Subject: Lock for shared street cabinets

Hello,

We build outdoor cabinets that a telecom operator and a power company share. Each keeps its own keys and won't hand them over. We need a swinghandle lock with two profile half cylinders, where either key alone opens the door. It must shut without a key. Keyways not in use need shielding from dirt, and a seal wire up to 1.5 mm thick should show whether anyone has been at the locks.

The cylinders are DIN 18252, 30+10 or 35+10 mm. Their keys have round bows 24 mm wide on a 5 mm neck. A quarter turn of the handle drives our cam, which is 4 mm thick with an 8 mm square hole and is held by an M8 nut. Doors hang left or right, in 2 to 6 mm sheet. We'll punch the cut-outs you need.

Keep it within 185 mm long and 70 mm wide. Closed, it may stand 40 mm out from the door's outer face and reach 40 mm behind that face. With cylinders it should weigh no more than 1.4 kg.

It must meet RC2 to EN 1627, IP65 and IK10, from -25 to +70 °C, and last ten openings a day for ten years. Closed, the handle must hold a pull of 800 N at its free end. Open, it must take 200 N at the middle of the grip against the end of its turn.

Nothing may come undone from outside. With the door open, a technician must be able to change a cylinder while the handle stays on. The equipment inside is live, so the screws that clamp the lock to the door must not drop in.

We need 20,000 a year at a works cost under 30 euros, without cylinders. The maker will be an ordinary fittings firm, with machining, sheet metal, welding, forging, casting, moulding, heat treatment and finishing in house or nearby, and the usual trade suppliers.

Regards

## Design

**What two key holders and one burglar ask**

- Pull: the lever's farthest points lie 86 mm from its hinge and the catch 72 mm. 800 N × 86 / 72 = 956 N at the catch, so I design for 1,000 N.
- Turning: 200 N at 42 mm from the shaft is 8.4 Nm. I design for 250 N, or 10.5 Nm.
- Life: ten openings a day for ten years is 36,500 cycles.

**Getting either key to the same catch**

1. *Cylinders side by side.* With centres 26.4 mm apart, the 17 mm barrels take 43.4 mm of width. Stacked, they would add another 33 mm profile to the length: 165 + 33 = 198 mm. Keeping to 185 mm would cost the grip 13 of its 77 mm.

2. *One common slide.* With a latch for each cylinder, both would have to clear before the lever moved, so one key would not open it. A single slide runs between the cylinders instead. Each cam has a 15 mm radius and reaches 1.8 mm past the middle, so either one presses the slide down.

3. *A spring latch, not a deadbolt.* A deadbolt needs a key to lock. Here the lever's catch pin rides down a 30 degree ramp on the slide's nose, pushes it aside and lets it snap back.

4. *Stroke 6.5 mm.* A quarter turn of the cam gives this. The nose reaches 3.2 mm past the pin's centre and the pin's radius is 2.5 mm, so 0.8 mm of clearance remains on release. A guide pin in the slide's fork ends the stroke.

5. *Strength of the catch.* The 5 mm catch pin spans 16.4 mm between the lever's eyes and is loaded over the slide's 5.5 mm. Bending is 1,000 × (16.4/4 - 5.5/8) / 12.3 = 280 MPa, which suits a hardened pin of 420 steel, yielding above 1,000 MPa. The nose is 5.5 × 11.2 mm. At its root, 6.8 mm from the pin, it sees 6,800 / 115 = 59 MPa, well within hardened sintered steel, which breaks above 300 MPa.

**Shielding and sealing the keyways**

6. *One turning cover.* Two flaps would need two hinges and two places to seal. One round cover with a 116 degree window hides both keyways when parked, and shows one at 100 degrees either way. A sprung ball marks the three positions. Sixty notches give a grip. One 2 mm hole through the cover's lug lines up with a slanted hole out of the dish's foot, for the seal wire.

7. *Cylinder depth.* The key holes are 15 mm across and the barrels 17 mm, so a cylinder cannot be drawn out forwards. The cylinders' faces lie at 30.3 mm from the door. With a 5 mm neck the bow starts at 35.3 mm, just above the cover's top at 35 mm. The hub stands at 36 mm, but its edge is 8.4 mm from the key's axis, where the round bow is already at 35.3 + 12 - √(12² - 8.4²) = 38.7 mm.

**A lever that pliers cannot hold**

8. *Sunk lever.* It lies in the dish's pocket with 0.9 to 1.3 mm a side and stands 0.5 mm proud. Once released, a spring lifts it 35 degrees, until its heel lies flat on the shaft's head. A nylon guard under its skirt meets the dish before the paint does. With the lever open a screw there could be undone from outside, so a 3 mm grooved pin with a round head, driven 6.4 mm into the lever, holds the guard.

9. *Stops for both door hands.* A washer on two flats of the shaft carries a nose that runs 90 degrees between two lugs of the dish. Turned over, it serves the other hand, so there is one product to stock. At a 13.15 mm radius the nose presses with 10.5 / 0.01315 = 800 N. Over 1.7 × 5.4 mm of lug that is 87 MPa, and the lug's 9.3 mm long root sees 800 × 2.7 / 24.5 = 88 MPa in bending: acceptable for cast zinc, which yields at about 200 MPa.

**Holding on from inside**

10. *Cylinder holders.* The cylinder's fixing screw lies 0.3 mm in front of the door's outer face. Driven from the side through the dish, it would be open to a thief. I screw each cylinder to a small holder, and the holder to the dish from behind. A plain M4 screw would be loose once undone, and could drop into the live equipment. So the middle 3 mm of the holder's hole is tapped, and behind its 7 mm of thread the screw is waisted to 3 mm: it draws back into the holder and stays there, whichever end of the holder faces forward. Cylinder and holder come out through the door's 52 × 45 mm window.

11. *Two clamps.* A steel plate clamps the top and a cap closes the cylinder window. Their five screws have waisted shanks and push-on retaining washers, so they stay in their pieces.

12. *Water.* Foam 2 mm thick is squeezed to 1.3 mm under the dish, and 1.5 mm foam to 1 mm under the cap. An O-ring seals the shaft. Water that enters the keyways leaves by a 4 mm drain at the foot.

**Twenty thousand a year under 30 euros**

Milling the dish from brass would start with a block of 165 × 60 × 48 mm, posts included, or 4.0 kg, for a lock of 1.24 kg. Die casting puts the posts, pockets and lugs into one shot.

- Dish, lever, cover, hub, holders: zinc die castings with draft. Fits and threads are machined afterwards. All but the holders are powder coated. Cores in the dish's flanks save mass.
- Slide, stop washer: pressed and sintered, then hardened. Each is one outline of constant thickness.
- Shaft: cold-headed bolt steel with a rolled thread; journal turned, fork milled, hardened and zinc plated.
- Cap: moulded in glass-filled PA6, wall 3 mm. Guard: moulded in PA6, with a flat parting.
- Backing plate: blanked from 1.5 mm steel. Gasket and cap seal: cut on steel-rule dies.
- Springs: coiled stainless wire.
- Bought: cylinders, pins, ball, O-ring, clip, screws, washers and nut.

**Order of assembly**

1. Put detent spring, ball, cover and hub on the dish, and screw the hub from behind.
2. Fit O-ring and lift spring to the shaft. Pin the lever on, press in the catch pin, put on the guard and drive in its grooved pin.
3. Push the shaft through its bearing, then add stop washer and clip.
4. Insert the slide with its spring and press in the guide pin.
5. Screw the cylinders to their holders and turn the captive screws through the holders' tapped necks. Slide them in from behind and tighten the holders' screws to 2 Nm.
6. Stick on the gasket. Put the screws through plate and cap and push on their retaining washers. Fit the plate (2.5 Nm), the cap with its seal (0.5 Nm), then cam, washer and nut (12 Nm).

Slide, catch pin, detent, hub and journal get silicone grease for -40 to +150 °C.

**Check against the brief**

- Size: met. 165 × 60 mm, 36 mm out, 35 mm behind the outer face, within 185 × 70 mm and 40 mm each way.
- Mass: met, 1.24 kg with cylinders, against 1.4 kg. The 35+10 ones add about 2 × 115 × 5/40 = 29 g.
- Either key opens, shuts without a key, quarter turn, both door hands: met.
- Keyways shielded: met.
- Seal wire: to be tested at 1.5 mm. The holes are 2 mm, but the wire has to bend 33 degrees between lug and dish.
- Cylinders, keys, cam and nut: met. For the 35+10 cylinder the holder is turned end for end.
- Sheet 2 to 6 mm: met. At 6 mm only 5.5 mm of the plate screws' thread engages, against 8 mm at 2 mm.
- Cut-outs to punch, on one centre line: a 29.5 mm hole for the shaft's bearing, two of 9.5 mm at 25 and 39 mm below it, and the 52 × 45 mm window centred 101.5 mm below it.
- 800 N pull and 200 N on the grip: to be tested. By calculation the catch pin, nose and stop lugs hold.
- RC2, IP65, IK10, temperature and life: to be tested.
- Nothing undone from outside: met. With the lever open, the guard's fixing is within reach, but it is a grooved pin whose round head gives a driver no hold; a worn guard has to be drilled off.
- Cylinder changed with the handle on: met.
- Captive clamping screws: met for all five. The holders' screws are captive too, which adds some cost. The cam's nut and washer are loose once undone and could drop into the live equipment. They have to leave the shaft to free the cam, so this stays open: the fitting instructions must call for the equipment to be covered before the nut is undone, and the buyer has yet to say whether that will do.
- Cost: not costed. Piece prices at 20,000 a year, with tools and assembly, have to be added up against the 30 euros before release. Casting, sintering, cold heading and one version for both hands serve it.

Weak spots still open:

- There is no deadlock. The slide weighs about 22 g and its spring pushes with 11 N, so a shock of about 11 / (0.022 × 9.81) = 51 g could move it. The impact test must show whether that is enough. If the slide lets go, it needs a stiffer spring or less mass.
- Keys with square bows or shorter necks may touch the hub, which stands at 36 mm.

design.py (build123d, millimetres) builds the pieces and their assembly, and ends with product, the parts list, where each made piece names the folder of its shop programs. Its other words: bodies: what moves as one, the first standing still; joins: how the copies of a body hold; joints: a tree, each at 0 in the pose drawn; after: joints that move first; holds_by: the pair that keeps a setting, or hand, or load; stops: copies that meet at the end of a range; followers: pushed along until they touch; springs: their two ends; order: each copy with the way it comes from, and how far; show: about six seconds of the product at work; stands: false if it is held, hung or bolted down; mounted: what a wall, door or bench holds; part_of: the larger machine; yearly: how many are made in a year; spec: the ratings, loads, sizes and flows of such a product; turn: leaves its place by turning; tools: tool points with their payload. Part 1 of 2:

FILE: design.py
"""Double cylinder swinghandle: either cylinder draws a common slide off the lever, which springs out and turns the shaft.

In each piece x runs across, y up the door and z out of it; the door's face is z = 0.
"""
from math import acos, asin, cos, degrees, hypot, radians, sin, sqrt, tan

from build123d import *


# Dish
LENGTH, WIDTH, CORNER, BAND, SWELL = 165, 60, 5, 6.3, 4
COVER_Y, SHAFT_Y = 30, 137.5
SEAT_Z, SEAT_R = 30, 29.4  # ring that the cover runs over
FACE_Z, FACE_R = 32, 25.8  # blank face under the cover
CROWN_R = 750  # the front is one arc, highest at the cover
RIM_R, RIM_FOOT = 23.8, 22.3  # half widths at the ends of the slopes, before the arc trims them
POCKET_R, FLOOR_Z, MOUTH = 19.5, 3.7, 0.7
PANEL, PANEL_FRONT, PANEL_X = 0.8, 0.4, 25.2  # sunk panels in the top and the flanks
BROW_R, BROW_Y = 50, 162  # front edge of the top panel
SHOULDER = [(22, -5.5), (33, 15.5), (33, 31), (19, 31), (8, 19)]  # between those panels, from the shaft's axis
DIMPLE_AT, DIMPLE_R = 19.5, 1.3
DRAFT, EDGE_R, INNER_R = 1, 0.6, 0.5
SHUT_OFF = 3  # lean of the faces where a die's core shuts on its cavity
DOOR, RESERVE = 2, 1  # door sheet as drawn, and how much further cap and plate could close: they clamp 1.5 to 6
REBATE_Z, REBATE_W, REBATE_L = 1.3, 56.4, 161.4  # gasket seat
ROOM_W, CEILING_Z = 52, 27.5  # cylinder chamber
SPINE_Y, SPINE_L, WEB_GUIDE_Y, WEB_GUIDE_L = COVER_Y + 11, 41.6, COVER_Y - 2.5, 4  # wall between the cylinders
CORE_X, CORE_W, CORE_TIP_X, CORE_TIP_W = 23.5, 4.6, 22.5, 1.8  # cores in the flanks
FLANK_CORES = [(100, 86, 16), (45.5, 9, 20)]  # middle, length, depth
TOP_CORE_Y, TOP_CORE_Z = 24.5, 14  # core round the pocket's end
BOSS_D, BOSS_Z, BORE, BORE_MOUTH = 24, -7.5, 14, 15.2  # shaft bearing
LUG_R, LUG_T, LUG_W, LUG_H = 14, 1.7, 14, 5.4  # lugs beside it, which stop the turn
PLATE_POSTS = [(0, SHAFT_Y - 25), (0, SHAFT_Y - 39)]
CAP_POSTS = [(0, COVER_Y - 11.6), (-21, COVER_Y + 23.5), (21, COVER_Y + 23.5)]
PLATE_POST_D, PLATE_POST_H, CAP_POST_D = 10, 18, 7.8
PAD_D, SPIGOT_D = 12, 9  # each plate post bears on the door round a spigot
DRAIN_D, DRAIN_Z = 4, 4.2  # at the low end of the chamber's floor, into which the cap drains too
# Tapped holes: size, tap drill, thread depth, drill depth
HUB_TAP, HOLDER_TAP, CAP_TAP, PLATE_TAP = (3, 2.5, 6.5, 7.3), (4, 3.3, 13.2, 14.5), (4, 3.3, 20.2, 21.4), (5, 4.2, 18.3, 19.6)
CORED = {4: 10, 5: 16}  # how deep the die cores each size of tapped hole
LEAD = 7.5  # plain mouth of each post, into which a captive screw's thread draws back

# Profile half cylinder to DIN 18252, 30 + 10; one of 35 + 10 has its face at the same place
BARREL_D, WEB_W, PROFILE_H, CYLINDER_A, CYLINDER_L, LONGER = 17, 10, 33, 30, 40, 5
CAM_R, CAM_W, CAM_T, PLUG_D, SCREW_DROP = 15, 5, 6.5, 13, 19
CYLINDER_X, CYLINDER_Y, LIP_Z, END_PLAY = 13.2, COVER_Y + 9.4, 30.8, 0.5
CYLINDER_Z = LIP_Z - END_PLAY  # a key with a neck of 5 turns clear of cover and hub
CAM_Z, SCREW_Y = CYLINDER_Z - CYLINDER_A, CYLINDER_Y - SCREW_DROP
CAM_ROOM_Z, PLINTH_R, PLINTH_Z = CAM_Z + 4, 32, 6.5  # room for the cams, and the step in the lever's pocket that covers it
KEY_HOLE, KEY_TURN = 15, 90

# Each cylinder is screwed to a holder, and comes out backwards with it while the handle stays on the door
HOLDER_T, HOLDER_L, HOLDER_LOW, HOLDER_HIGH, HOLDER_EYE = 7.2, 18, -6, 11.5, 8  # heights from the cylinder's screw
HOLDER_X, HOLDER_Z = CYLINDER_X + (WEB_W + HOLDER_T) / 2, CAM_Z - LONGER / 2
HOLDER_SEATS = [(s * HOLDER_X, SCREW_Y + HOLDER_EYE, HOLDER_Z + HOLDER_L / 2) for s in (1, -1)]
SCREW_HOLE, SCREW_HEAD, HOLDER_HOLE = 5.5, 11.2, 4.5
HOLDER_SCREW, HOLDER_THREAD = (4, 30, 3, 3), 7  # captive: size, length, plain neck, waist; and its thread
HOLDER_NECK = 3  # tapped middle of the holder's hole, which the thread draws back to but does not slip through

# Locking slide and catch
PIN_D, PIN_L, PIN_KNURL, GUIDE_D, GUIDE_L, GUIDE_KNURL = 5, 26, 4.5, 3, 12, 2.2
CATCH_Y, CATCH_Z = COVER_Y + 38.3, 9.2
SLIDE_T, STROKE, NOSE_H, RAMP, PLAY = 5.5, 6.5, 11.2, 30, 0.2
OVERLAP = 3.2  # of the nose, past the crown of the catch pin
NOSE_Y, NOSE_Z = CATCH_Y + OVERLAP, CATCH_Z + PIN_D / 2 + 0.05
GUIDE_Y, GUIDE_Z, FOOT_Y, TAIL = COVER_Y + 3, -6.5, COVER_Y + 1.3, 4.5
CHANNEL_Y, CHANNEL_W, LEDGE = COVER_Y - 7.6, 6.4, 2  # the spring's foot sits in the corner of the ledge
NOTCH_Y, NOTCH_Z, NOTCH_W = COVER_Y + 16.4, 12, 6
SILL_Y, SILL_T, SILL_W, SILL_L, HOOD_Z = COVER_Y + 33, 2.2, 12, 8, 25.5  # the hood hides the slide from the slit at the lever's tip
SILL_Z, HOOD_Y = NOSE_Z - PLAY, SILL_Y - 0.3  # where the hood's face rises from the sill
BRIDGE_Y, HUB_BOSS_Y, CHEEK_Y, CHEEK_L = COVER_Y + 25, COVER_Y + 6, COVER_Y - 0.7, 17

# Lever
LEVER_R, LEVER_END, LEVER_PROUD, LEVER_EDGE, TIP_R = 18.4, 18, 0.5, 3, 30.4
END_R, FLANK_R = 17, 30  # the end is a little oval, not round, so that its shoulders clear the pocket when lifted
SKIRT_Z, WALL, RIB_X, EYE_R = 17, 2.5, 8.3, 4.6
PIVOT_Y, PIVOT_Z, LIFT, OVERTRAVEL, TURN = 3, 14, 35, 0.7, 90  # from the shaft's axis
LEVER_EYES = [(PIVOT_Y, PIVOT_Z), (CATCH_Y - SHAFT_Y, CATCH_Z)]
HEEL_Y, GUSSET_Y, RELIEF_Z = 11, -26, HOOD_Z + 1.4  # heel that stops the lift, gussets of the eyes, room over the hood
SPRING_Y, SPRING_FOOT, SPRING_TOP = -7.5, 7.3, 20.3

# Scratch guard: two runners under the lever's skirt, which meet the dish before the paint does
GUARD_T, GUARD_PROUD, GUARD_LEAD, GUARD_X, GUARD_ENDS = 1.6, 0.35, 0.8, 13.9, (-80, -9)
GUARD_Y, GUARD_WEB, GUARD_HOLE, TONGUE_H = -54, 14, 3.2, 3
GUARD_BOSS, GUARD_DEPTH = 6.5, 8.6
GUARD_PIN_D, GUARD_PIN_L, GUARD_HEAD_D, GUARD_HEAD_H = 3, 8, 5.2, 1.8  # grooved pin, which cannot be unscrewed

# Shaft: M8 end behind the 8 mm square that takes the door's cam, 4 thick
THREAD, SQUARE, SQUARE_D, SQUARE_Z, WASHER_Z, END_Z = 8, 8, 11, -18.7, -22.5, -35
SHANK_D, SHANK_L = 7.2, 1.3  # the thread is rolled, with no relief
JOURNAL, HEAD_D, HEAD_Z = BORE - 0.12, 28, 18.5  # the play allows for quenching and plating
FORK_W, FORK_Z, FORK_END, BEVEL, SLOT_W, SPRING_SEAT, FORK_HOLE = 15.5, 9, 8.3, 5, 7, 6.8, 5.1
LAND_Z = PIVOT_Z - EYE_R  # floor of the slot, and the land that the lever's heel meets
FLATS, STOP_T, STOP_R, STOP_NOSE, STOP_ROOT = 11, 7, 11, 70, 1.5
STOP_PLAY, BACKLASH = 0.15, 1  # the nose leads by the flats' play, so that the lever stops over its pocket
SEAL_Z, SEAL_D, SEAL_W = 0.5, 11.5, 2  # groove for an O-ring 11 x 1.5
CLIP_Z, CLIP_D, CLIP_W = BOSS_Z - STOP_T - 0.3, 12, 1.5  # groove for a DIN 6799 clip
CLIP_OUTSIDE, CLIP_T, CLIP_GAP = 23, 1.3, 10.3
WASHER_D, WASHER_T, NUT_AF, NUT_H, NUT_HEX, NUT_TURN = 20, 2, 13, 8, 5.5, 40

# Cover and hub
COAT_PLAY = 0.3  # between two powder-coated faces
COVER_Z, COVER_R, COVER_FACE_R, COVER_EDGE_Z, COVER_TOP_Z = SEAT_Z + COAT_PLAY, 29.3, 28, 34.1, 35
DOME = (21, 34.7)  # where the domed middle meets the sloping border
UNDER_Z, SKIRT_R = FACE_Z + 0.5, FACE_R + 0.5
NOTCHES, NOTCH_FOOT, NOTCH_TIP_R, NOTCH_MOUTH_R = 60, 0.9, 0.5, 1.7
WINDOW, WINDOW_R, WINDOW_CORNER, WINDOW_LAND, WINDOW_CHAMFER = 116, 25.3, 2.2, 0.7, 40
COVER_TURN = 100  # puts a key hole midway between the seal lug and the window's edge
DOT_D, DOT_AT, DOT_ANGLE, DOT_PAIR, MARK = 4.5, 24, 45, 13, 0.3
SEAL_LUG_R, SEAL_HOLE, SEAL_AT = 4.2, 2, 24.2
WIRE_Z, WIRE_LEAN, WIRE_NOTCH, WIRE_RUN = 33, 33, 4.4, 12  # the seal wire runs straight from the lug out of the dish's foot
HEIGHT, HUB_R, HUB_Z, ARROW_R = 36, 7.8, 34.3, 5.5
STEM_D, STEM_FLATS, STEM_Z, HUB_SCREW_Z, HUB_SCREW_HOLE = 8, 6, 27, 24.8, 3.4
BALL_D, BALL_AT, BALL_ANGLE, BALL_HOLE, BALL_FLOOR, DETENT = 2.5, 27.25, -45, 2.6, 20, 0.45
BALL_X, BALL_Y, BALL_Z = BALL_AT * cos(radians(BALL_ANGLE)), COVER_Y + BALL_AT * sin(radians(BALL_ANGLE)), COVER_Z + DETENT - BALL_D / 2

# Behind the door
CAP_W, CAP_L, CAP_Y, CAP_Z, CAP_BACK, CAP_WALL, CAP_CORNER, CAP_HOLE = 59, 51.5, 36.4, -3, -20.5, 3, 2.5, 4.5
PLATE_W, PLATE_TOP, PLATE_T, PLATE_CORNER = 50, 163, 1.5, 3.5
PLATE_L, PLATE_BORE, PLATE_HOLE = 74, 2 * LUG_R + 1.5, 5.5
PLATE_SCREW, CAP_SCREW = (5, 20, 1.2, 3.8), (4, 25, 3, 3)  # captive: size, length, plain neck, waist
CAPTIVE_THREAD, RETAINER_T = 8, 0.5  # a push-on washer grips each waist, slides on it as the screw backs out, and stops at the thread
CAP_POST_Z, PLATE_POST_Z = CAP_BACK + CAP_WALL + RETAINER_T + RESERVE, RETAINER_T + RESERVE - DOOR
POSTS = [(CAP_POSTS, CAP_POST_Z, CAP_TAP, CAP_HOLE), (PLATE_POSTS, PLATE_POST_Z, PLATE_TAP, PLATE_HOLE)]
GASKET_T, CAP_SEAL_T, CAP_SEAL_W = 2, 1.5, 2  # as cut: the door squeezes them to 1.3 and 1
CAP_WASHER_D, CAP_WASHER_T = 12, 1.5  # seals the screw's hole and spreads its load
# The door has the gasket's lower window, a hole of 29.5 for the bearing and two of 9.5 for the spigots
GASKET_WINDOWS = [(SHAFT_Y - 16.5, PLATE_BORE, 59), (COVER_Y + 6, ROOM_W, 45)]  # middle, width, length

# Springs: wire, outside, active coils, free length, fitted length
LIFT_SPRING = (0.8, 6.4, 11, 24.8, SPRING_TOP - SPRING_FOOT)
SLIDE_SPRING = (0.7, 5.4, 18, 33.5, NOTCH_Y - CHANNEL_Y)
DETENT_SPRING = (0.35, 2.4, 11, 10.6, BALL_Z - BALL_D / 2 - BALL_FLOOR)

UP = (Align.CENTER, Align.CENTER, Align.MIN)
DOWN = (Align.CENTER, Align.CENTER, Align.MAX)
SIDES = (1, -1)
WIRE = Plane((0, COVER_Y - SEAL_AT, WIRE_Z), x_dir=(1, 0, 0), z_dir=(0, -sin(radians(WIRE_LEAN)), -cos(radians(WIRE_LEAN))))


def level(z):
    return Plane.XY.offset(z)


def polar(r, angle):
    return r * cos(radians(angle)), r * sin(radians(angle))


def outline(plane, half, low, high, r_low, r_high, half_low=None):
    """A four-sided section with one radius at its lower corners and another at its upper."""
    foot = half_low or half
    with BuildSketch(plane) as section:
        Polygon((-foot, low), (foot, low), (half, high), (-half, high), align=None)
        fillet(section.vertices().group_by(Axis.Y)[-1], r_high)
        fillet(section.vertices().group_by(Axis.Y)[0], r_low)
    return section.sketch


def crown(sunk=0, origin_y=0):
    """All that lies behind the arched front."""
    with BuildPart() as arch:
        with Locations((0, COVER_Y - origin_y, SEAT_Z - CROWN_R)):
            Cylinder(CROWN_R - sunk, 2 * WIDTH, rotation=(0, 90, 0))
    return arch.part


def tapped_hole(size, drill, thread_depth, depth):
    """A blind thread that runs from z = 0 toward +z."""
    with BuildPart() as hole:
        with BuildSketch(Plane.XZ):
            Polygon((0, 0), (size / 2, 0), (size / 2, thread_depth), (drill / 2, thread_depth), (drill / 2, depth), (0, depth + 0.3 * drill), align=None)
        revolve(axis=Axis.Z)
    return hole.part


def profile(play=0):
    """DIN 18252 section about the barrel's axis."""
    with BuildSketch() as section:
        Circle(BARREL_D / 2 + play)
        drop = PROFILE_H - BARREL_D / 2 - WEB_W / 2
        with Locations((0, -drop / 2)):
            SlotCenterToCenter(drop, WEB_W + 2 * play, rotation=90)
    return section.sketch


def sector(middle, angle):
    """A wedge from the origin, wide enough to trim the stop washer and its lugs."""
    with BuildSketch() as wedge:
        Polygon((0, 0), *[polar(2 * LUG_R, middle + n * angle / 2) for n in (-1, 0, 1)], align=None)
    return wedge.sketch


def double_d(diameter, flats, rotation=0):
    with BuildSketch() as section:
        Circle(diameter / 2)
        Rectangle(flats, 2 * diameter, rotation=rotation, mode=Mode.INTERSECT)
    return section.sketch


def flanks(inset, inset_front, low):
    """The dish's long body: a band at the door, then slopes up to the rim."""
    slope = asin((SHAFT_Y - COVER_Y) / CROWN_R)
    front = Plane(Location((0, SHAFT_Y, SEAT_Z - CROWN_R * (1 - cos(slope)) + 0.3), (-degrees(slope), 0, 0)))
    rim = RIM_R - inset_front
    with BuildPart() as body:
        for z, less in ((0, inset), (BAND, inset + 0.15)):
            add(outline(level(z), WIDTH / 2 - less, low, LENGTH - less, 1, CORNER - less).faces())
        add(outline(front, rim, low - SHAFT_Y, rim - 0.7, 1, rim - 0.6, RIM_FOOT - inset_front).faces())
        loft(ruled=True)
    return body.part


def drum(half, corner, top, radius):
    """The dish's foot: square below and round above at the door, swelling to all round at the front."""
    band = [(0, half, corner), (BAND, half - 0.15, corner)]
    swell = [band[1], ((BAND + top) / 2, (half + radius) / 2 - 0.05, (corner + radius) / 2 - SWELL), (top, radius, radius - 0.1)]
    with BuildPart() as body:
        for rows in (band, swell):
            for z, r, r_low in rows:
                add(outline(level(z), r, COVER_Y - r, COVER_Y + r, r_low, r - 0.1).faces())
            loft()
    return body.part


def hood_lean():
    """The room before the hood: its face leans, since the die shuts there in the slide's window"""
    back = (HOOD_Z - SILL_Z) * tan(radians(SHUT_OFF))
    with BuildPart() as room:
        with BuildSketch(Plane.YZ):
            Polygon((HOOD_Y, SILL_Z), (NOSE_Y, SILL_Z), (NOSE_Y, HOOD_Z), (HOOD_Y - back, HOOD_Z), align=None)
        extrude(amount=SILL_W / 2, both=True)
    return room.part


def dish_front():
    """What the front half of the die forms."""
    with BuildPart() as frame:  # rim and shoulders, between the sunk panels
        add(flanks(0, 0, COVER_Y))
        add(crown(), mode=Mode.INTERSECT)
        fillet(frame.faces().filter_by(GeomType.CYLINDER).sort_by(SortBy.AREA)[-1].edges(), EDGE_R)
        with BuildSketch() as plan:
            with Locations((0, BROW_Y - BROW_R)):
                Circle(BROW_R)
                Rectangle(2 * PANEL_X, 2 * LENGTH, mode=Mode.INTERSECT)
                Rectangle(2 * PANEL_X, BROW_Y - BROW_R - COVER_Y - 3, align=(Align.CENTER, Align.MAX))
            with Locations((0, SHAFT_Y)):
                for s in SIDES:
                    Polygon(*[(s * x, y) for x, y in SHOULDER][::s], align=None)
            fillet([v for v in plan.vertices() if v.Y > SHAFT_Y - 2 and hypot(v.X, v.Y - SHAFT_Y) < PANEL_X + 2], 1.2)
        extrude(amount=HEIGHT, taper=DRAFT, mode=Mode.INTERSECT)
    with BuildPart() as pocket:
        with BuildSketch(level(SEAT_Z)):
            with Locations((0, SHAFT_Y / 2)):
                SlotCenterToCenter(SHAFT_Y, 2 * POCKET_R, rotation=90)
        extrude(amount=FLOOR_Z - SEAT_Z, taper=DRAFT)
        fillet(pocket.edges().group_by(Axis.Z)[0], 2 * INNER_R)
        with Locations((0, COVER_Y, 0)):
            Cone(PLINTH_R + 0.3, PLINTH_R, PLINTH_Z, align=UP, mode=Mode.SUBTRACT)
    with BuildPart() as dish:
        add(flanks(PANEL, PANEL_FRONT, COVER_Y + 4))
        add(crown(EDGE_R), mode=Mode.INTERSECT)
        add(frame.part)
        add(pocket.part, mode=Mode.SUBTRACT)
        chamfer([e for e in dish.edges(Select.LAST) if e.bounding_box().min.Z > 2 * BAND and (e @ 0.5).Y > 2 * COVER_Y and e.length > POCKET_R], MOUTH)
        add(drum(WIDTH / 2, CORNER, SEAT_Z, SEAT_R))
        with Locations((0, COVER_Y, SEAT_Z)):
            Cone(FACE_R + 0.07, FACE_R, FACE_Z - SEAT_Z, align=UP)
        with Locations((0, COVER_Y - DIMPLE_AT, FACE_Z + 0.3)):
            Sphere(DIMPLE_R, rotation=(90, 0, 0), mode=Mode.SUBTRACT)
        with BuildSketch(Location((0, COVER_Y, STEM_Z))):  # seat that keys the hub's stem
            add(double_d(STEM_D + 2 * COAT_PLAY - 0.2, STEM_FLATS + 2 * COAT_PLAY - 0.2))
        extrude(amount=FACE_Z - STEM_Z, taper=-1.5 * DRAFT, mode=Mode.SUBTRACT)
        with BuildSketch(Plane.YZ):  # notch under the cover's lug, with a floor square to the seal wire's hole
            low, high, top = (WIRE.from_local_coords((0, s * 1.25, t)) for s, t in ((-1, WIRE_NOTCH), (1, WIRE_NOTCH), (-1, 0)))
            Polygon((high.Y, high.Z), (low.Y, low.Z), (top.Y, top.Z), (high.Y - 0.1, top.Z), align=None)
        extrude(amount=1.25, both=True, mode=Mode.SUBTRACT)
        for end, top in ((SILL_Y + SILL_T, SILL_Z), (SILL_Y - 0.1, HOOD_Z)):  # sill behind the slide's nose, and the hood before it
            with BuildSketch(Location((0, end - SILL_L / 2, FLOOR_Z))):
                RectangleRounded(SILL_W, SILL_L, 1)
            extrude(amount=top - FLOOR_Z, taper=DRAFT)
        add(hood_lean(), mode=Mode.SUBTRACT)
        with Locations([(*p, FLOOR_Z) for p in PLATE_POSTS]):  # domes over the blind threads
            Cone(PLATE_POST_D / 2, PLATE_POST_D / 2 - 0.4, PLATE_POST_H, align=UP)
    return dish.part


def channel(low, high, top):
    """A core of the slide's channel; its sizes hold at the spring"""
    grow = 2 * (NOTCH_Z - CAP_POST_Z) * tan(radians(DRAFT))
    with BuildPart() as core:
        with BuildSketch(Location((0, (low + high) / 2, CAP_POST_Z))):
            RectangleRounded(CHANNEL_W + grow, high - low + grow, 1)
        extrude(amount=top - CAP_POST_Z, taper=DRAFT)
    return core.part


def slide_window():
    """The core that opens the channel into the lever's pocket"""
    return channel(CHANNEL_Y + LEDGE, SILL_Y, NOSE_Z + NOSE_H + PLAY)

def dish_casting():
    """The dish as it leaves the die."""
    with BuildPart() as chamber:
        add(drum(ROOM_W / 2, 3, CEILING_Z, ROOM_W / 2 - 0.5))
        with BuildSketch(level(CEILING_Z)):  # spine between the cylinders, and a guide for their webs
            with Locations((0, SPINE_Y)):
                RectangleRounded(GUIDE_L + 1.3, SPINE_L, 1.3)
            with Locations((0, WEB_GUIDE_Y)):
                RectangleRounded(2 * CYLINDER_X - WEB_W + 1, WEB_GUIDE_L, 1)
        extrude(amount=-CEILING_Z, taper=DRAFT, mode=Mode.SUBTRACT)
        for (x, y, z), angle, width in zip([*HOLDER_SEATS, (BALL_X, BALL_Y, BALL_FLOOR - 2.5)], (0, 180, BALL_ANGLE), (8, 8, 6)):
            with BuildSketch(Location((x, y, CEILING_Z), angle)):  # a column under each holder, and a boss round the detent
                with Locations((width / 2, 0)):
                    SlotCenterToCenter(width, width)
            extrude(amount=z - CEILING_Z, taper=DRAFT, mode=Mode.SUBTRACT)
        with Locations(CAP_POSTS[0]):
            Cone(CAP_POST_D / 2, CAP_POST_D / 2 + 0.27, CEILING_Z, align=UP, mode=Mode.SUBTRACT)
    with BuildPart() as shoulders:
        add(outline(Plane(Location((0, SHAFT_Y, 0))), ROOM_W / 2, 2, TOP_CORE_Y, 1, 4).faces())
        add(outline(Plane(Location((0, SHAFT_Y, TOP_CORE_Z), (-8, 0, 0))), ROOM_W / 2 - 1.6, 3, TOP_CORE_Y - 1, 1, 11).faces())
        loft()
        with Locations((0, SHAFT_Y)):
            Cone(POCKET_R + 1.9, POCKET_R + 2.3, TOP_CORE_Z + 1, align=UP, mode=Mode.SUBTRACT)
    with BuildPart() as dish:
        add(dish_front())
        with BuildSketch():
            with Locations((0, LENGTH / 2)):
                RectangleRounded(REBATE_W, REBATE_L, CORNER - 2)
        extrude(amount=REBATE_Z, taper=5, mode=Mode.SUBTRACT)
        add(chamber.part, mode=Mode.SUBTRACT)
        add(shoulders.part, mode=Mode.SUBTRACT)
        for s in SIDES:  # the flanks are cored out, above and below the cap's posts
            for y, length, depth in FLANK_CORES:
                with BuildSketch(Location((s * CORE_X, y, 0))):
                    RectangleRounded(CORE_W, length, 1.5)
                with BuildSketch(Location((s * CORE_TIP_X, y, depth), (-4, 0, 0))):
                    RectangleRounded(CORE_TIP_W, length - 0.8, 0.6)
                loft(mode=Mode.SUBTRACT)

        # Posts, cheeks and bearing, which pass through the door
        with Locations([(*p, REBATE_Z) for p in CAP_POSTS]):
            Cone(CAP_POST_D / 2 - 0.25, CAP_POST_D / 2, REBATE_Z - CAP_POST_Z, align=DOWN)
        with Locations([(*p, REBATE_Z) for p in PLATE_POSTS]):
            Cone(PAD_D / 2 - 0.1, PAD_D / 2, REBATE_Z, align=DOWN)
            Cone(SPIGOT_D / 2 - 0.1, SPIGOT_D / 2 + 0.05, REBATE_Z - PLATE_POST_Z, align=DOWN)
        with BuildSketch(level(REBATE_Z)):  # cheeks for the guide pin
            with Locations((0, CHEEK_Y)):
                RectangleRounded(GUIDE_L + 0.3, CHEEK_L, 0.8)
        extrude(amount=GUIDE_Z - TAIL - REBATE_Z, taper=DRAFT)
        with Locations((0, SHAFT_Y, REBATE_Z)):
            Cone(BOSS_D / 2, BOSS_D / 2 + 0.2, REBATE_Z - BOSS_Z, align=DOWN)
        with BuildSketch(Location((0, SHAFT_Y, REBATE_Z))):  # ribs under the lugs
            add(double_d(2 * LUG_R + 0.5, LUG_W + 0.5, 90))
        extrude(amount=BOSS_Z - REBATE_Z, taper=DRAFT)
        with BuildSketch(Location((0, SHAFT_Y, BOSS_Z))):  # the stop washer's nose runs between these lugs
            add(double_d(2 * LUG_R, LUG_W, 90))
            Circle(LUG_R - LUG_T, mode=Mode.SUBTRACT)
            add(sector(-90, TURN + STOP_NOSE), mode=Mode.SUBTRACT)
        extrude(amount=-LUG_H, taper=DRAFT)
        with Locations((0, SHAFT_Y, BOSS_Z)):  # cored leads for the drills
            Cone(BORE / 2 - 0.35, BORE / 2 - 0.7, FLOOR_Z - BOSS_Z, align=UP, mode=Mode.SUBTRACT)
        for spots, (size, drill, _, _) in [([(*p, z) for p in posts], tap) for posts, z, tap, _ in POSTS] + [(HOLDER_SEATS, HOLDER_TAP)]:
            with Locations(spots):
                Cone(drill / 2 - 0.2, drill / 2 - 0.6, CORED[size], align=UP, mode=Mode.SUBTRACT)

        # Pockets for the DIN 18252 half cylinders and their cams, and the slide's channel between them
        for s in SIDES:
            mouth = Location((s * CYLINDER_X, CYLINDER_Y, CAP_POST_Z))
            with BuildSketch(mouth):
                add(profile(0.7))
            extrude(amount=LIP_Z - CAP_POST_Z, taper=0.55, mode=Mode.SUBTRACT)
            with BuildSketch(mouth):
                Circle(CAM_R + 0.8)
                with Locations((s * (CAM_W / 2 + 0.8), -CAM_W / 2 - 0.7)):
                    Rectangle(2 * CAM_R, 2 * CAM_R, rotation=45 + 45 * s, align=Align.MIN, mode=Mode.INTERSECT)
            extrude(amount=CAM_ROOM_Z - CAP_POST_Z, taper=DRAFT, mode=Mode.SUBTRACT)
            with Locations((s * CYLINDER_X, CYLINDER_Y, LIP_Z)):
                Cone(KEY_HOLE / 2, KEY_HOLE / 2 + 0.1, FACE_Z - LIP_Z, align=UP, mode=Mode.SUBTRACT)
        add(slide_window(), mode=Mode.SUBTRACT)
        for core in ((CHANNEL_Y - 0.05, BRIDGE_Y, NOTCH_Z + NOTCH_W / 2), (CHANNEL_Y + LEDGE, BRIDGE_Y, HUB_SCREW_Z), (HUB_BOSS_Y, BRIDGE_Y, CEILING_Z)):
            add(channel(*core), mode=Mode.SUBTRACT)
    return dish.part


def make_dish():
    with BuildPart() as dish:
        add(dish_casting())
        with Locations((0, SHAFT_Y, FLOOR_Z)):
            CounterSinkHole(BORE / 2, BORE_MOUTH / 2, depth=FLOOR_Z - BOSS_Z, counter_sink_angle=90)
        for posts, z, tap, mouth in POSTS:
            with Locations([(*p, z) for p in posts]):
                add(tapped_hole(*tap), mode=Mode.SUBTRACT)
                Cylinder(mouth / 2, LEAD, align=UP, mode=Mode.SUBTRACT)
        with Locations((0, COVER_Y, STEM_Z)):
            Cylinder(HUB_SCREW_HOLE / 2, STEM_Z - HUB_SCREW_Z, align=DOWN, mode=Mode.SUBTRACT)
        with Locations(HOLDER_SEATS):
            add(tapped_hole(*HOLDER_TAP), mode=Mode.SUBTRACT)
        with Locations((BALL_X, BALL_Y, BALL_FLOOR)):
            Cylinder(BALL_HOLE / 2, SEAT_Z - BALL_FLOOR, align=UP, mode=Mode.SUBTRACT)
        with Locations(WIRE):
            Cylinder(SEAL_HOLE / 2, WIRE_RUN, align=UP, mode=Mode.SUBTRACT)
        with Locations(Plane((0, 0, DRAIN_Z), z_dir=(0, 1, 0))):
            Cylinder(DRAIN_D / 2, (WIDTH - ROOM_W) / 2 + 1, align=UP, mode=Mode.SUBTRACT)
        with Locations((0, GUIDE_Y, GUIDE_Z)):
            Cylinder(GUIDE_D / 2, GUIDE_L + 1, rotation=(0, 90, 0), mode=Mode.SUBTRACT)
    return dish.part


def lever_plan(inset=0):
    """Oval at the shaft, hollow round the cover."""
    angle = degrees(acos((FLANK_R - LEVER_R) / (FLANK_R - END_R)))  # where the arcs of flank and end meet
    x, y, _ = Vector(0, LEVER_END - END_R) + polar(END_R - inset, angle)
    half, start = LEVER_R - inset, y - polar(FLANK_R - inset, angle)[1]
    with BuildSketch() as plan:
        with BuildLine():
            Polyline((-half, start), (-half, COVER_Y - SHAFT_Y), (half, COVER_Y - SHAFT_Y), (half, start))
            for s in SIDES:
                TangentArc((s * half, start), (s * x, y), tangent=(0, 1))
            ThreePointArc((x, y), (0, LEVER_END - inset), (-x, y))
        make_face()
        with Locations((0, COVER_Y - SHAFT_Y)):
            Circle(TIP_R + inset, mode=Mode.SUBTRACT)
    return plan.sketch


def lever_relief():
    """The core that opens the lever's tip over the hood"""
    with BuildPart() as core:
        with BuildSketch(Location((0, COVER_Y + TIP_R - SHAFT_Y, SKIRT_Z))):
            Rectangle(SILL_W + 2, 3 * WALL)
        extrude(amount=RELIEF_Z - SKIRT_Z, taper=SHUT_OFF)
    return core.part


def lever_casting():
    """About the shaft's axis."""
    with BuildPart() as hollow:
        with BuildSketch(level(SKIRT_Z)):
            add(lever_plan(WALL))
            with Locations([(s * (RIB_X + WALL / 2), 0) for s in SIDES]):  # ribs, wider at the catch
                Rectangle(WALL - 0.4, 2 * LENGTH, mode=Mode.SUBTRACT)
            with Locations([(s * (RIB_X + PIN_L / 2) / 2, CATCH_Y - SHAFT_Y - 6) for s in SIDES]):
                Rectangle(PIN_L / 2 - RIB_X - 0.4, 12, mode=Mode.SUBTRACT)
        extrude(amount=SEAT_Z - SKIRT_Z, taper=2.2 * DRAFT)
        add(crown(WALL - LEVER_PROUD, SHAFT_Y), mode=Mode.INTERSECT)
        fillet(hollow.edges().filter_by(lambda e: e.bounding_box().min.Z > SKIRT_Z + 0.01), INNER_R)
    with BuildPart() as lever:
        with BuildSketch(level(SKIRT_Z - 1)):
            add(lever_plan())
        extrude(amount=HEIGHT - SKIRT_Z, taper=DRAFT)
        add(crown(-LEVER_PROUD, SHAFT_Y), mode=Mode.INTERSECT)
        face = lever.faces().sort_by(SortBy.AREA)[-2:].sort_by(Axis.Z)[-1]
        fillet([e for e in face.edges() if (e @ 0.5).Y > COVER_Y + TIP_R + 1 - SHAFT_Y], LEVER_EDGE)
        split(bisect_by=level(SKIRT_Z))
        horn = COVER_Y + sqrt(TIP_R ** 2 - LEVER_R ** 2) - SHAFT_Y  # the horns beside the cover are cut blunt
        split(bisect_by=Plane((0, horn + EDGE_R, SKIRT_Z), z_dir=(0, *polar(1, -DRAFT))))
        add(hollow.part, mode=Mode.SUBTRACT)
        add(lever_relief(), mode=Mode.SUBTRACT)
        with BuildPart():  # two pairs of eyes; the heel joins the upper pair, and lies flat on the shaft's land at full lift
            heel, rise = polar(EYE_R, LIFT - 90), SKIRT_Z - PIVOT_Z
            webs = ([(GUSSET_Y, rise), polar(EYE_R, 254), heel, (LEVER_END, heel[1] + (LEVER_END - heel[0]) * tan(radians(LIFT))), (GUSSET_Y - 1.4, 20)],
                    [polar(EYE_R, 184), polar(EYE_R, -4), (EYE_R + 1.4, 20), (-EYE_R - 1.4, 20)])
            for eye, web in zip(LEVER_EYES, webs):
                with BuildSketch(Plane.YZ):
                    with Locations(eye):
                        Circle(EYE_R)
                        Polygon(*web, align=None)
                extrude(amount=PIN_L, both=True)
            with BuildSketch(Plane.XZ):
                Trapezoid(PIN_L + 0.8, SEAT_Z, 90 - 1.15 * DRAFT, rotation=180, align=(Align.CENTER, Align.MAX))
            extrude(amount=LENGTH, both=True, mode=Mode.INTERSECT)
            with BuildSketch():
                with Locations((0, HEEL_Y)):
                    Rectangle(2 * RIB_X + 0.2, LENGTH, align=(Align.CENTER, Align.MAX))
            extrude(amount=SEAT_Z, taper=1.15 * DRAFT, mode=Mode.SUBTRACT)
            with BuildSketch(level(SEAT_Z)):
                add(lever_plan(0.6))
            extrude(amount=-SEAT_Z, taper=DRAFT, mode=Mode.INTERSECT)
            add(crown(WALL - LEVER_PROUD - 0.5, SHAFT_Y), mode=Mode.INTERSECT)
        with Locations((0, SPRING_Y, SPRING_TOP)):  # seat and spigot of the lift spring
            Cone(3.3, 3.4, 1.5, align=UP)
            Cone(1.6, 2.1, 2.5, align=DOWN)
        with Locations((0, GUARD_Y, SKIRT_Z)):  # boss for the scratch guard's pin
            Cone(GUARD_BOSS / 2, GUARD_BOSS / 2 + 0.25, GUARD_DEPTH + 1.5, align=UP)
    return lever.part


def make_lever():
    with BuildPart() as lever:
        add(lever_casting())
        with Locations([(0, *eye) for eye in LEVER_EYES]):
            Cylinder(PIN_D / 2, PIN_L + 1, rotation=(0, 90, 0), mode=Mode.SUBTRACT)
        with Locations((0, GUARD_Y, SKIRT_Z)):
            Cylinder(GUARD_PIN_D / 2, GUARD_DEPTH, align=UP, mode=Mode.SUBTRACT)
    return lever.part


def make_scratch_guard():
    """About the shaft's axis. Its sloping edges lead the lever into the pocket"""
    low, high = GUARD_ENDS
    with BuildPart() as guard:
        with BuildSketch(Location((0, (low + high) / 2, SKIRT_Z))):
            RectangleRounded(2 * (LEVER_R + GUARD_PROUD), high - low, 2)
        extrude(amount=-GUARD_T, taper=2 * DRAFT)
        chamfer(guard.edges().group_by(Axis.Z)[0], GUARD_LEAD)
        with BuildSketch(level(SKIRT_Z)):  # open before and behind the web, for the lever's eyes
            with Locations([(0, GUARD_Y + s * (GUARD_WEB + SHAFT_Y) / 2) for s in SIDES]):
                RectangleRounded(2 * GUARD_X, SHAFT_Y, 2)
            with Locations((0, GUARD_Y)):
                Circle(GUARD_HOLE / 2)
        extrude(amount=-GUARD_T, taper=-2 * DRAFT, mode=Mode.SUBTRACT)
        with BuildSketch(level(SKIRT_Z)):  # tongues inside the skirt
            with Locations([(s * (LEVER_R - WALL - 0.3 - GUARD_T / 2), (low + high) / 2) for s in SIDES]):
                RectangleRounded(GUARD_T, high - low - 6, 0.5)
        extrude(amount=TONGUE_H, taper=3 * DRAFT)
    return guard.part


def holder_casting():
    """Its z lies across the door and its x along the cylinder. Turned end for end, it takes the longer cylinder"""
    with BuildPart() as holder:
        with BuildSketch():
            with Locations((0, (HOLDER_LOW + HOLDER_HIGH) / 2)):
                RectangleRounded(HOLDER_L, HOLDER_HIGH - HOLDER_LOW, 0.8)
        extrude(amount=HOLDER_T / 2, both=True, taper=0.6)
        with Locations([Plane((LONGER / 2, 0, s * HOLDER_T / 2), z_dir=(0, 0, s)) for s in SIDES]):
            CounterSinkHole(SCREW_HOLE / 2, SCREW_HEAD / 2, depth=HOLDER_T / 2, counter_sink_angle=90)
    return holder.part


def make_cylinder_holder():
    with BuildPart() as holder:
        add(holder_casting())
        with Locations((0, HOLDER_EYE)):  # tapped in the middle, plain toward both ends
            Cylinder(HOLDER_SCREW[0] / 2, HOLDER_L, rotation=(0, 90, 0), mode=Mode.SUBTRACT)
        with Locations([(s * (HOLDER_L + HOLDER_NECK) / 4, HOLDER_EYE) for s in SIDES]):
            Cylinder(HOLDER_HOLE / 2, (HOLDER_L - HOLDER_NECK) / 2, rotation=(0, 90, 0), mode=Mode.SUBTRACT)
    return holder.part


def make_cover():
    inner = STEM_D / 2 + COAT_PLAY
    with BuildPart() as cover:
        with BuildSketch(Plane.XZ):
            with BuildLine():
                Polyline((HUB_R + 0.5, COVER_TOP_Z), (HUB_R + 0.45, HUB_Z - COAT_PLAY), (inner + 0.05, HUB_Z - COAT_PLAY), (inner, UNDER_Z), (SKIRT_R, UNDER_Z),
                         (SKIRT_R + 0.1, COVER_Z), (COVER_R, COVER_Z), (COVER_R - 0.05, COVER_Z + 0.6), (COVER_FACE_R, COVER_EDGE_Z), DOME)
                RadiusArc(DOME, (HUB_R + 0.5, COVER_TOP_Z), -600)
            make_face()
        revolve(axis=Axis.Z)
        with PolarLocations(COVER_R, NOTCHES):
            with Locations((0, 0, COVER_Z + NOTCH_FOOT)):
                Cone(NOTCH_TIP_R, NOTCH_MOUTH_R, 3.3, align=UP, mode=Mode.SUBTRACT)
        for z, flare in ((UNDER_Z, 2 * DRAFT), (UNDER_Z + WINDOW_LAND, WINDOW_CHAMFER)):  # the window, then its chamfer
            with BuildSketch(level(z)) as window:
                Circle(WINDOW_R)
                Polygon((0, -1.5), polar(2 * COVER_R, -90 - WINDOW / 2), (0, -2 * COVER_R), polar(2 * COVER_R, WINDOW / 2 - 90), align=None, mode=Mode.INTERSECT)
                fillet(window.vertices().filter_by(lambda v: abs(v.X) > HUB_R), WINDOW_CORNER)
                Circle(HUB_R - 0.4, mode=Mode.SUBTRACT)
                with Locations((0, -WINDOW_R - 0.1)):
                    Circle(SEAL_LUG_R, mode=Mode.SUBTRACT)
            extrude(amount=2.2, taper=-flare, mode=Mode.SUBTRACT)
        with Locations((0, -SEAL_AT, UNDER_Z)):
            Cone(SEAL_HOLE / 2, SEAL_HOLE / 2 + 0.1, 3, align=UP, mode=Mode.SUBTRACT)
        dots = (180 - DOT_ANGLE, DOT_ANGLE - DOT_PAIR / 2, DOT_ANGLE + DOT_PAIR / 2)
        with Locations([(*polar(DOT_AT, a), COVER_EDGE_Z + 0.3 - MARK) for a in dots]):
            Cone(DOT_D / 2 - 0.1, DOT_D / 2 + 0.1, 1, align=UP, mode=Mode.SUBTRACT)
        for n in (-1, 0, 1):  # detents: radial vees with flanks of 30 degrees
            with BuildSketch(Plane.YZ.rotated((0, 0, BALL_ANGLE + n * COVER_TURN)).offset(BALL_AT)):
                with Locations((0, BALL_Z)):
                    RegularPolygon(BALL_D / 2, 6, major_radius=False, rotation=30)
            extrude(amount=BALL_HOLE / 2, both=True, mode=Mode.SUBTRACT)
    return cover.part


def hub_casting():
    with BuildPart() as hub:
        with Locations((0, 0, HUB_Z)):
            Cone(HUB_R, HUB_R - 0.05, HEIGHT - HUB_Z, align=UP)
            Cone(STEM_D / 2 - 0.04, STEM_D / 2, HUB_Z - UNDER_Z, align=DOWN)
        fillet(hub.edges().sort_by(Axis.Z)[-1], 0.5)
        with BuildSketch(level(UNDER_Z)):  # flats keep it from turning
            add(double_d(STEM_D - 0.08, STEM_FLATS))
        extrude(amount=STEM_Z - UNDER_Z, taper=0.8)
        with BuildSketch(mode=Mode.PRIVATE) as arrow:
            with BuildLine():
                CenterArc((0, 0), ARROW_R, 90, 150)
                ThreePointArc(polar(ARROW_R, 240), (-3.6, -0.5), (0, 2.4))
                Line((0, 2.4), (0, ARROW_R))
            make_face()
        with BuildSketch(level(HEIGHT)):
            with PolarLocations(0, 2):
                add(arrow.sketch)
        extrude(amount=-MARK, mode=Mode.SUBTRACT)
    return hub.part


def make_hub():
    with BuildPart() as hub:
        add(hub_casting())
        with Locations((0, 0, STEM_Z)):
            add(tapped_hole(*HUB_TAP), mode=Mode.SUBTRACT)
    return hub.part

def make_cap():
    with BuildPart() as cap:
        with BuildSketch(level(CAP_Z)):
            RectangleRounded(CAP_W, CAP_L, CAP_CORNER)
        extrude(amount=CAP_BACK - CAP_Z, taper=0.6)
        fillet(cap.edges().group_by(Axis.Z)[0], 1.2)
        with BuildSketch(level(CAP_Z)):  # lip inside the seal: it clamps the door and limits the squeeze
            RectangleRounded(CAP_W - 2 * CAP_SEAL_W, CAP_L - 2 * CAP_SEAL_W, CAP_CORNER - 1)
        extrude(amount=-DOOR - CAP_Z, taper=2 * DRAFT)
        with BuildSketch(level(-DOOR)):
            RectangleRounded(CAP_W - 2 * CAP_WALL, CAP_L - 2 * CAP_WALL, CAP_CORNER - 1)
        extrude(amount=CAP_BACK + CAP_WALL + DOOR, taper=0.6, mode=Mode.SUBTRACT)
        fillet(cap.edges(Select.LAST).group_by(Axis.Z)[0], CAP_WALL / 3)
        with Locations([(x, y - CAP_Y, CAP_BACK) for x, y in CAP_POSTS]):
            Cone(CAP_HOLE / 2, CAP_HOLE / 2 + 0.05, CAP_WALL, align=UP, mode=Mode.SUBTRACT)
    return cap.part


def make_cap_seal():
    with BuildPart() as seal:
        with BuildSketch():
            RectangleRounded(CAP_W, CAP_L, CAP_CORNER)
            RectangleRounded(CAP_W - 2 * CAP_SEAL_W, CAP_L - 2 * CAP_SEAL_W, CAP_CORNER - 1, mode=Mode.SUBTRACT)
        extrude(amount=CAP_SEAL_T)
    return seal.part

def make_gasket():
    with BuildPart() as gasket:
        with BuildSketch():
            with Locations((0, LENGTH / 2)):
                RectangleRounded(REBATE_W - 0.4, REBATE_L - 0.4, CORNER - 2)
            for y, width, length in GASKET_WINDOWS:
                with Locations((0, y)):
                    RectangleRounded(width, length, 1, mode=Mode.SUBTRACT)
        extrude(amount=GASKET_T)
    return gasket.part


def make_backing_plate():
    with BuildPart() as plate:
        with BuildSketch():
            with Locations((0, PLATE_TOP - PLATE_L / 2 - SHAFT_Y)):
                RectangleRounded(PLATE_W, PLATE_L, PLATE_CORNER)
            Circle(PLATE_BORE / 2, mode=Mode.SUBTRACT)
            with Locations([(x, y - SHAFT_Y) for x, y in PLATE_POSTS]):
                Circle(PLATE_HOLE / 2, mode=Mode.SUBTRACT)
        extrude(amount=PLATE_T)
    return plate.part


def make_shaft():
    with BuildPart() as shaft:
        with BuildSketch(Plane.XZ):
            steps = [(0, END_Z), (THREAD - 1.6, END_Z), (THREAD, END_Z + 0.8), (THREAD, WASHER_Z - SHANK_L), (SHANK_D, WASHER_Z - SHANK_L), (SHANK_D, WASHER_Z),
                     (SQUARE_D, WASHER_Z), (SQUARE_D, SQUARE_Z), (JOURNAL - 1, SQUARE_Z), (JOURNAL, SQUARE_Z + 0.5), (JOURNAL, FLOOR_Z),
                     (HEAD_D, FLOOR_Z), (HEAD_D, HEAD_Z), (0, HEAD_Z)]
            Polygon(*[(d / 2, z) for d, z in steps], align=None)
            for d, z, width in ((CLIP_D, CLIP_Z, CLIP_W), (SEAL_D, SEAL_Z, SEAL_W)):
                with Locations((d / 2, z)):
                    Rectangle(BORE, width, align=(Align.MIN, Align.MAX), mode=Mode.SUBTRACT)
        revolve(axis=Axis.Z)
        for across, count, z in ((SQUARE, 4, SQUARE_Z), (FLATS, 2, BOSS_Z)):
            with Locations((0, 0, z)):
                with PolarLocations(across / 2, count):
                    Box(BORE, BORE, z - END_Z, align=(Align.MIN, Align.CENTER, Align.MAX), mode=Mode.SUBTRACT)
        with Locations((0, 0, FORK_Z)):
            with PolarLocations(FORK_W / 2, 2):
                Box(HEAD_D, HEAD_D, HEAD_Z, align=(Align.MIN, Align.CENTER, Align.MIN), mode=Mode.SUBTRACT)
        with Locations((0, FORK_END, LAND_Z)):
            Box(SLOT_W, 2 * HEAD_D, HEAD_Z, align=UP, mode=Mode.SUBTRACT)
            Box(HEAD_D, HEAD_D, HEAD_Z, align=(Align.CENTER, Align.MIN, Align.MIN), mode=Mode.SUBTRACT)
        with Locations((0, SPRING_Y, SPRING_FOOT)):
            Cylinder(SPRING_SEAT / 2, HEAD_Z, align=UP, mode=Mode.SUBTRACT)
        with Locations((0, PIVOT_Y, PIVOT_Z)):
            Cylinder(FORK_HOLE / 2, HEAD_D, rotation=(0, 90, 0), mode=Mode.SUBTRACT)
        split(bisect_by=Plane((0, PIVOT_Y, PIVOT_Z), z_dir=(0, 1, 1)).offset(BEVEL), keep=Keep.BOTTOM)
    return shaft.part


def make_stop_washer():
    """Turned over, it serves a door of the other hand"""
    with BuildPart() as washer:
        with BuildSketch() as plan:
            Circle(STOP_R)
            add(sector(-90 - TURN / 2, STOP_NOSE))
            Circle(LUG_R, mode=Mode.INTERSECT)
            fillet(plan.vertices().filter_by(lambda v: v.Y < -1 and hypot(v.X, v.Y) < STOP_R + 1), STOP_ROOT)
            add(double_d(JOURNAL + STOP_PLAY, FLATS + STOP_PLAY, BACKLASH), mode=Mode.SUBTRACT)
        extrude(amount=STOP_T)
    return washer.part


def make_slide():
    """Its x is the door's y and its y the door's z"""
    pad, ramp = CYLINDER_Y - CAM_W / 2 + STROKE, (NOSE_H - 1) * tan(radians(RAMP))
    back, front, below, above = GUIDE_Z - TAIL, NOSE_Z + NOSE_H, NOTCH_Z - NOTCH_W / 2, NOTCH_Z + NOTCH_W / 2
    with BuildPart() as slide:
        with BuildSketch() as plan:
            Polygon((FOOT_Y, back), (pad, back), (pad, CAM_ROOM_Z), (SILL_Y + 0.05, NOSE_Z - 4.5), (SILL_Y + 0.05, NOSE_Z - 2.5), (SILL_Y - 1.5, NOSE_Z),
                    (NOSE_Y, NOSE_Z), (NOSE_Y, NOSE_Z + 1), (NOSE_Y - ramp, front), (BRIDGE_Y, front), (FOOT_Y + LEDGE, above + 2.5), (FOOT_Y + LEDGE, above),
                    (NOTCH_Y, above), (NOTCH_Y, below), (FOOT_Y, below), align=None)
            fillet(plan.vertices(), 0.5)
            with Locations((GUIDE_Y, GUIDE_Z)):  # fork on the guide pin, whose end stops the key
                SlotOverall(2 * STROKE + GUIDE_D + 0.04, GUIDE_D + PLAY, mode=Mode.SUBTRACT)
            with Locations(((NOTCH_Y + SILL_Y) / 2, above)):
                Circle(4, mode=Mode.SUBTRACT)
        extrude(amount=SLIDE_T / 2, both=True)
    return slide.part


def make_spring(wire, outside, coils, free, fitted):
    with BuildPart() as spring:
        with BuildSketch():
            Circle(outside / 2)
            Circle(outside / 2 - wire, mode=Mode.SUBTRACT)
        extrude(amount=fitted)
    return spring.part


def make_lift_spring():
    return make_spring(*LIFT_SPRING)


def make_slide_spring():
    return make_spring(*SLIDE_SPRING)


def make_detent_spring():
    return make_spring(*DETENT_SPRING)


# Bought parts


def make_cylinder():
    with BuildPart() as body:
        with BuildSketch():
            add(profile())
            Circle(PLUG_D / 2, mode=Mode.SUBTRACT)
        extrude(amount=-CYLINDER_L)
        with Locations((0, 0, -CYLINDER_A)):
            Cylinder(CAM_R + 0.3, CAM_T + 0.4, mode=Mode.SUBTRACT)
        with Locations((0, -SCREW_DROP, -CYLINDER_A)):
            Cylinder(2.5, WEB_W, rotation=(0, 90, 0), mode=Mode.SUBTRACT)
    return body.part


def make_plug():
    with BuildPart() as plug:
        Cylinder(PLUG_D / 2 - 0.03, CYLINDER_L, align=DOWN)
        with BuildSketch(level(-CYLINDER_A)):
            Rectangle(CAM_W, CAM_R, align=(Align.CENTER, Align.MIN))
            Circle(CAM_R, mode=Mode.INTERSECT)
            Circle(BARREL_D / 2)
        extrude(amount=CAM_T / 2, both=True)
        with Locations((0, -1.5)):  # keyway
            Box(2, 8.5, 26, align=DOWN, mode=Mode.SUBTRACT)
    return plug.part


def make_screw(size, length, head_d, head_h, key, style):
    with BuildPart() as screw:
        top = 0 if style == "countersunk" else head_h
        with BuildSketch(Plane.XZ):
            head = {"cap": [(size / 2, 0), (head_d / 2, 0), (head_d / 2, top)], "countersunk": [(size / 2, -head_h), (head_d / 2, 0)],
                    "button": [(size / 2, 0), (head_d / 2, 0), (head_d / 2, 0.15 * top), (0.38 * head_d, 0.65 * top), (0.22 * head_d, top)]}[style]
            Polygon((0, -length), (0.4 * size, -length), (size / 2, 0.1 * size - length), *head, (0, top), align=None)
        revolve(axis=Axis.Z)
        with BuildSketch(level(top)):
            RegularPolygon(key / 2, 6, major_radius=False)
        extrude(amount=-0.55 * head_h, mode=Mode.SUBTRACT)
    return screw.part


def make_captive_screw(size, length, neck, waist, head_d, head_h, key, style="button", thread=CAPTIVE_THREAD):
    """A screw waisted between a plain neck and a short thread."""
    with BuildPart() as screw:
        add(make_screw(size, length, head_d, head_h, key, style))
        with BuildSketch(level(-neck)):
            Circle(size)
            Circle(waist / 2, mode=Mode.SUBTRACT)
        extrude(amount=neck + thread - length, mode=Mode.SUBTRACT)
    return screw.part


def make_pin(d, length, knurl):
    """The knurl is 0.2 larger than the hole over its crests; it is drawn as a plain band"""
    with BuildPart() as pin:
        Cylinder(d / 2 - 0.01, length, align=UP)
        chamfer(pin.edges().filter_by(GeomType.CIRCLE).sort_by(Axis.Z)[0], d / 10)
        with Locations((0, 0, length)):
            Cylinder(d / 2 + 0.04, knurl, align=DOWN)
    return pin.part


def make_guard_pin():
    """A grooved pin with a round head; its grooves are drawn as a plain shank"""
    with BuildPart() as pin:
        Cylinder(GUARD_PIN_D / 2 + 0.04, GUARD_PIN_L, align=DOWN)
        chamfer(pin.edges().filter_by(GeomType.CIRCLE).sort_by(Axis.Z)[0], GUARD_PIN_D / 10)
        Cylinder(GUARD_HEAD_D / 2, GUARD_HEAD_H, align=UP)
        fillet(pin.edges().sort_by(Axis.Z)[-1], 1)
    return pin.part


def make_nut():
    with BuildPart() as nut:
        Cylinder(NUT_AF / 2 - 0.1, NUT_H, align=UP)
        fillet(nut.edges().sort_by(Axis.Z)[-1], 1)
        with BuildSketch():
            RegularPolygon(NUT_AF / 2, 6, major_radius=False)
        extrude(amount=NUT_HEX)
        Hole(THREAD / 2)
    return nut.part


def make_washer(bore, outside, thickness):
    with BuildPart() as washer:
        Cylinder(outside / 2, thickness, align=UP)
        Hole(bore / 2)
    return washer.part


def make_clip():
    with BuildPart() as clip:
        with BuildSketch():
            Circle(CLIP_OUTSIDE / 2)
            Circle(CLIP_D / 2, mode=Mode.SUBTRACT)
            Rectangle(CLIP_OUTSIDE, CLIP_GAP, align=(Align.MIN, Align.CENTER), mode=Mode.SUBTRACT)
        extrude(amount=CLIP_T)
    return clip.part


def make_o_ring():
    with BuildPart() as ring:
        Torus(6.25, 0.75)
    return ring.part


def make_ball():
    with BuildPart() as ball:
        Sphere(BALL_D / 2)
    return ball.part


ON_DOOR = Plane((0, 0, 0), x_dir=(0, -1, 0), z_dir=(-1, 0, 0)).location
OUT, IN, RIGHT, LEFT, BELOW = [-1, 0, 0], [1, 0, 0], [0, -1, 0], [0, 1, 0], [0, 0, -1]


def place(x, y, z, turn=(0, 0, 0)):
    return ON_DOOR * Location((x, y, z), turn)


def point(x, y, z):
    return [-z, -x, y]


if __name__ == "__main__":
    cylinder, plug, pin = make_cylinder(), make_plug(), make_pin(PIN_D, PIN_L, PIN_KNURL)
    cap_screw, plate_screw = make_captive_screw(*CAP_SCREW, 7.6, 2.2, 2.5), make_captive_screw(*PLATE_SCREW, 9.5, 2.75, 3)
    cylinder_screw, holder_screw = make_screw(5, 16, SCREW_HEAD, 3.1, 3, "countersunk"), make_captive_screw(*HOLDER_SCREW, 7, 4, 3, "cap", HOLDER_THREAD)
    BACKWARD, ACROSS = (180, 0, 0), (0, 90, 0)
    assembly = Compound(children=[
        place(0, 0, 0) * make_dish(),  # Dish-1
        place(0, SHAFT_Y, 0) * make_lever(),  # Lever-1
        place(0, SHAFT_Y, 0) * make_scratch_guard(),  # Scratch guard-1
        place(0, SHAFT_Y + GUARD_Y, SKIRT_Z - GUARD_T, BACKWARD) * make_guard_pin(),  # Guard pin-1
        place(0, SHAFT_Y, 0) * make_shaft(),  # Shaft-1
        place(-PIN_L / 2, SHAFT_Y + PIVOT_Y, PIVOT_Z, ACROSS) * pin,  # Pivot pin-1
        place(-PIN_L / 2, CATCH_Y, CATCH_Z, ACROSS) * pin,  # Catch pin-1
        place(0, SHAFT_Y + SPRING_Y, SPRING_FOOT) * make_lift_spring(),  # Lift spring-1
        place(0, SHAFT_Y, SEAL_Z - SEAL_W / 2) * make_o_ring(),  # O-ring-1
        place(0, SHAFT_Y, BOSS_Z - STOP_T) * make_stop_washer(),  # Stop washer-1
        place(0, SHAFT_Y, CLIP_Z - CLIP_T - 0.02) * make_clip(),  # Clip-1
        place(0, SHAFT_Y, WASHER_Z - WASHER_T) * make_washer(THREAD + 0.4, WASHER_D, WASHER_T),  # Washer-1
        place(0, SHAFT_Y, WASHER_Z - WASHER_T, (180, 0, -NUT_TURN)) * make_nut(),  # Nut-1
        place(0, COVER_Y, 0) * make_cover(),  # Cover-1
        place(0, COVER_Y, 0) * make_hub(),  # Hub-1
        place(0, COVER_Y, HUB_SCREW_Z, BACKWARD) * make_screw(3, 8, 5.5, 3, 2.5, "cap"),  # Hub screw-1
        place(BALL_X, BALL_Y, BALL_Z) * make_ball(),  # Detent ball-1
        place(BALL_X, BALL_Y, BALL_FLOOR) * make_detent_spring(),  # Detent spring-1
        ON_DOOR * Plane.YZ.location * make_slide(),  # Slide-1
        place(0, CHANNEL_Y, NOTCH_Z, (-90, 0, 0)) * make_slide_spring(),  # Slide spring-1
        place(-GUIDE_L / 2, GUIDE_Y, GUIDE_Z, ACROSS) * make_pin(GUIDE_D, GUIDE_L, GUIDE_KNURL),  # Guide pin-1
        *[place(s * CYLINDER_X, CYLINDER_Y, CYLINDER_Z) * cylinder for s in SIDES],  # Cylinder
        *[place(s * CYLINDER_X, CYLINDER_Y, CYLINDER_Z) * plug for s in SIDES],  # Cylinder plug
        *[place(s * HOLDER_X, SCREW_Y, HOLDER_Z, (0, -90, 0)) * make_cylinder_holder() for s in SIDES],  # Cylinder holder
        *[place(s * (HOLDER_X + HOLDER_T / 2), SCREW_Y, CAM_Z, (0, s * 90, 0)) * cylinder_screw for s in SIDES],  # Cylinder screw
        *[place(x, y, z - HOLDER_L, BACKWARD) * holder_screw for x, y, z in HOLDER_SEATS],  # Holder screw
        place(0, 0, REBATE_Z - GASKET_T) * make_gasket(),  # Gasket-1
        place(0, SHAFT_Y, -DOOR - PLATE_T) * make_backing_plate(),  # Backing plate-1
        *[place(*p, -DOOR - PLATE_T, BACKWARD) * plate_screw for p in PLATE_POSTS],  # Plate screw
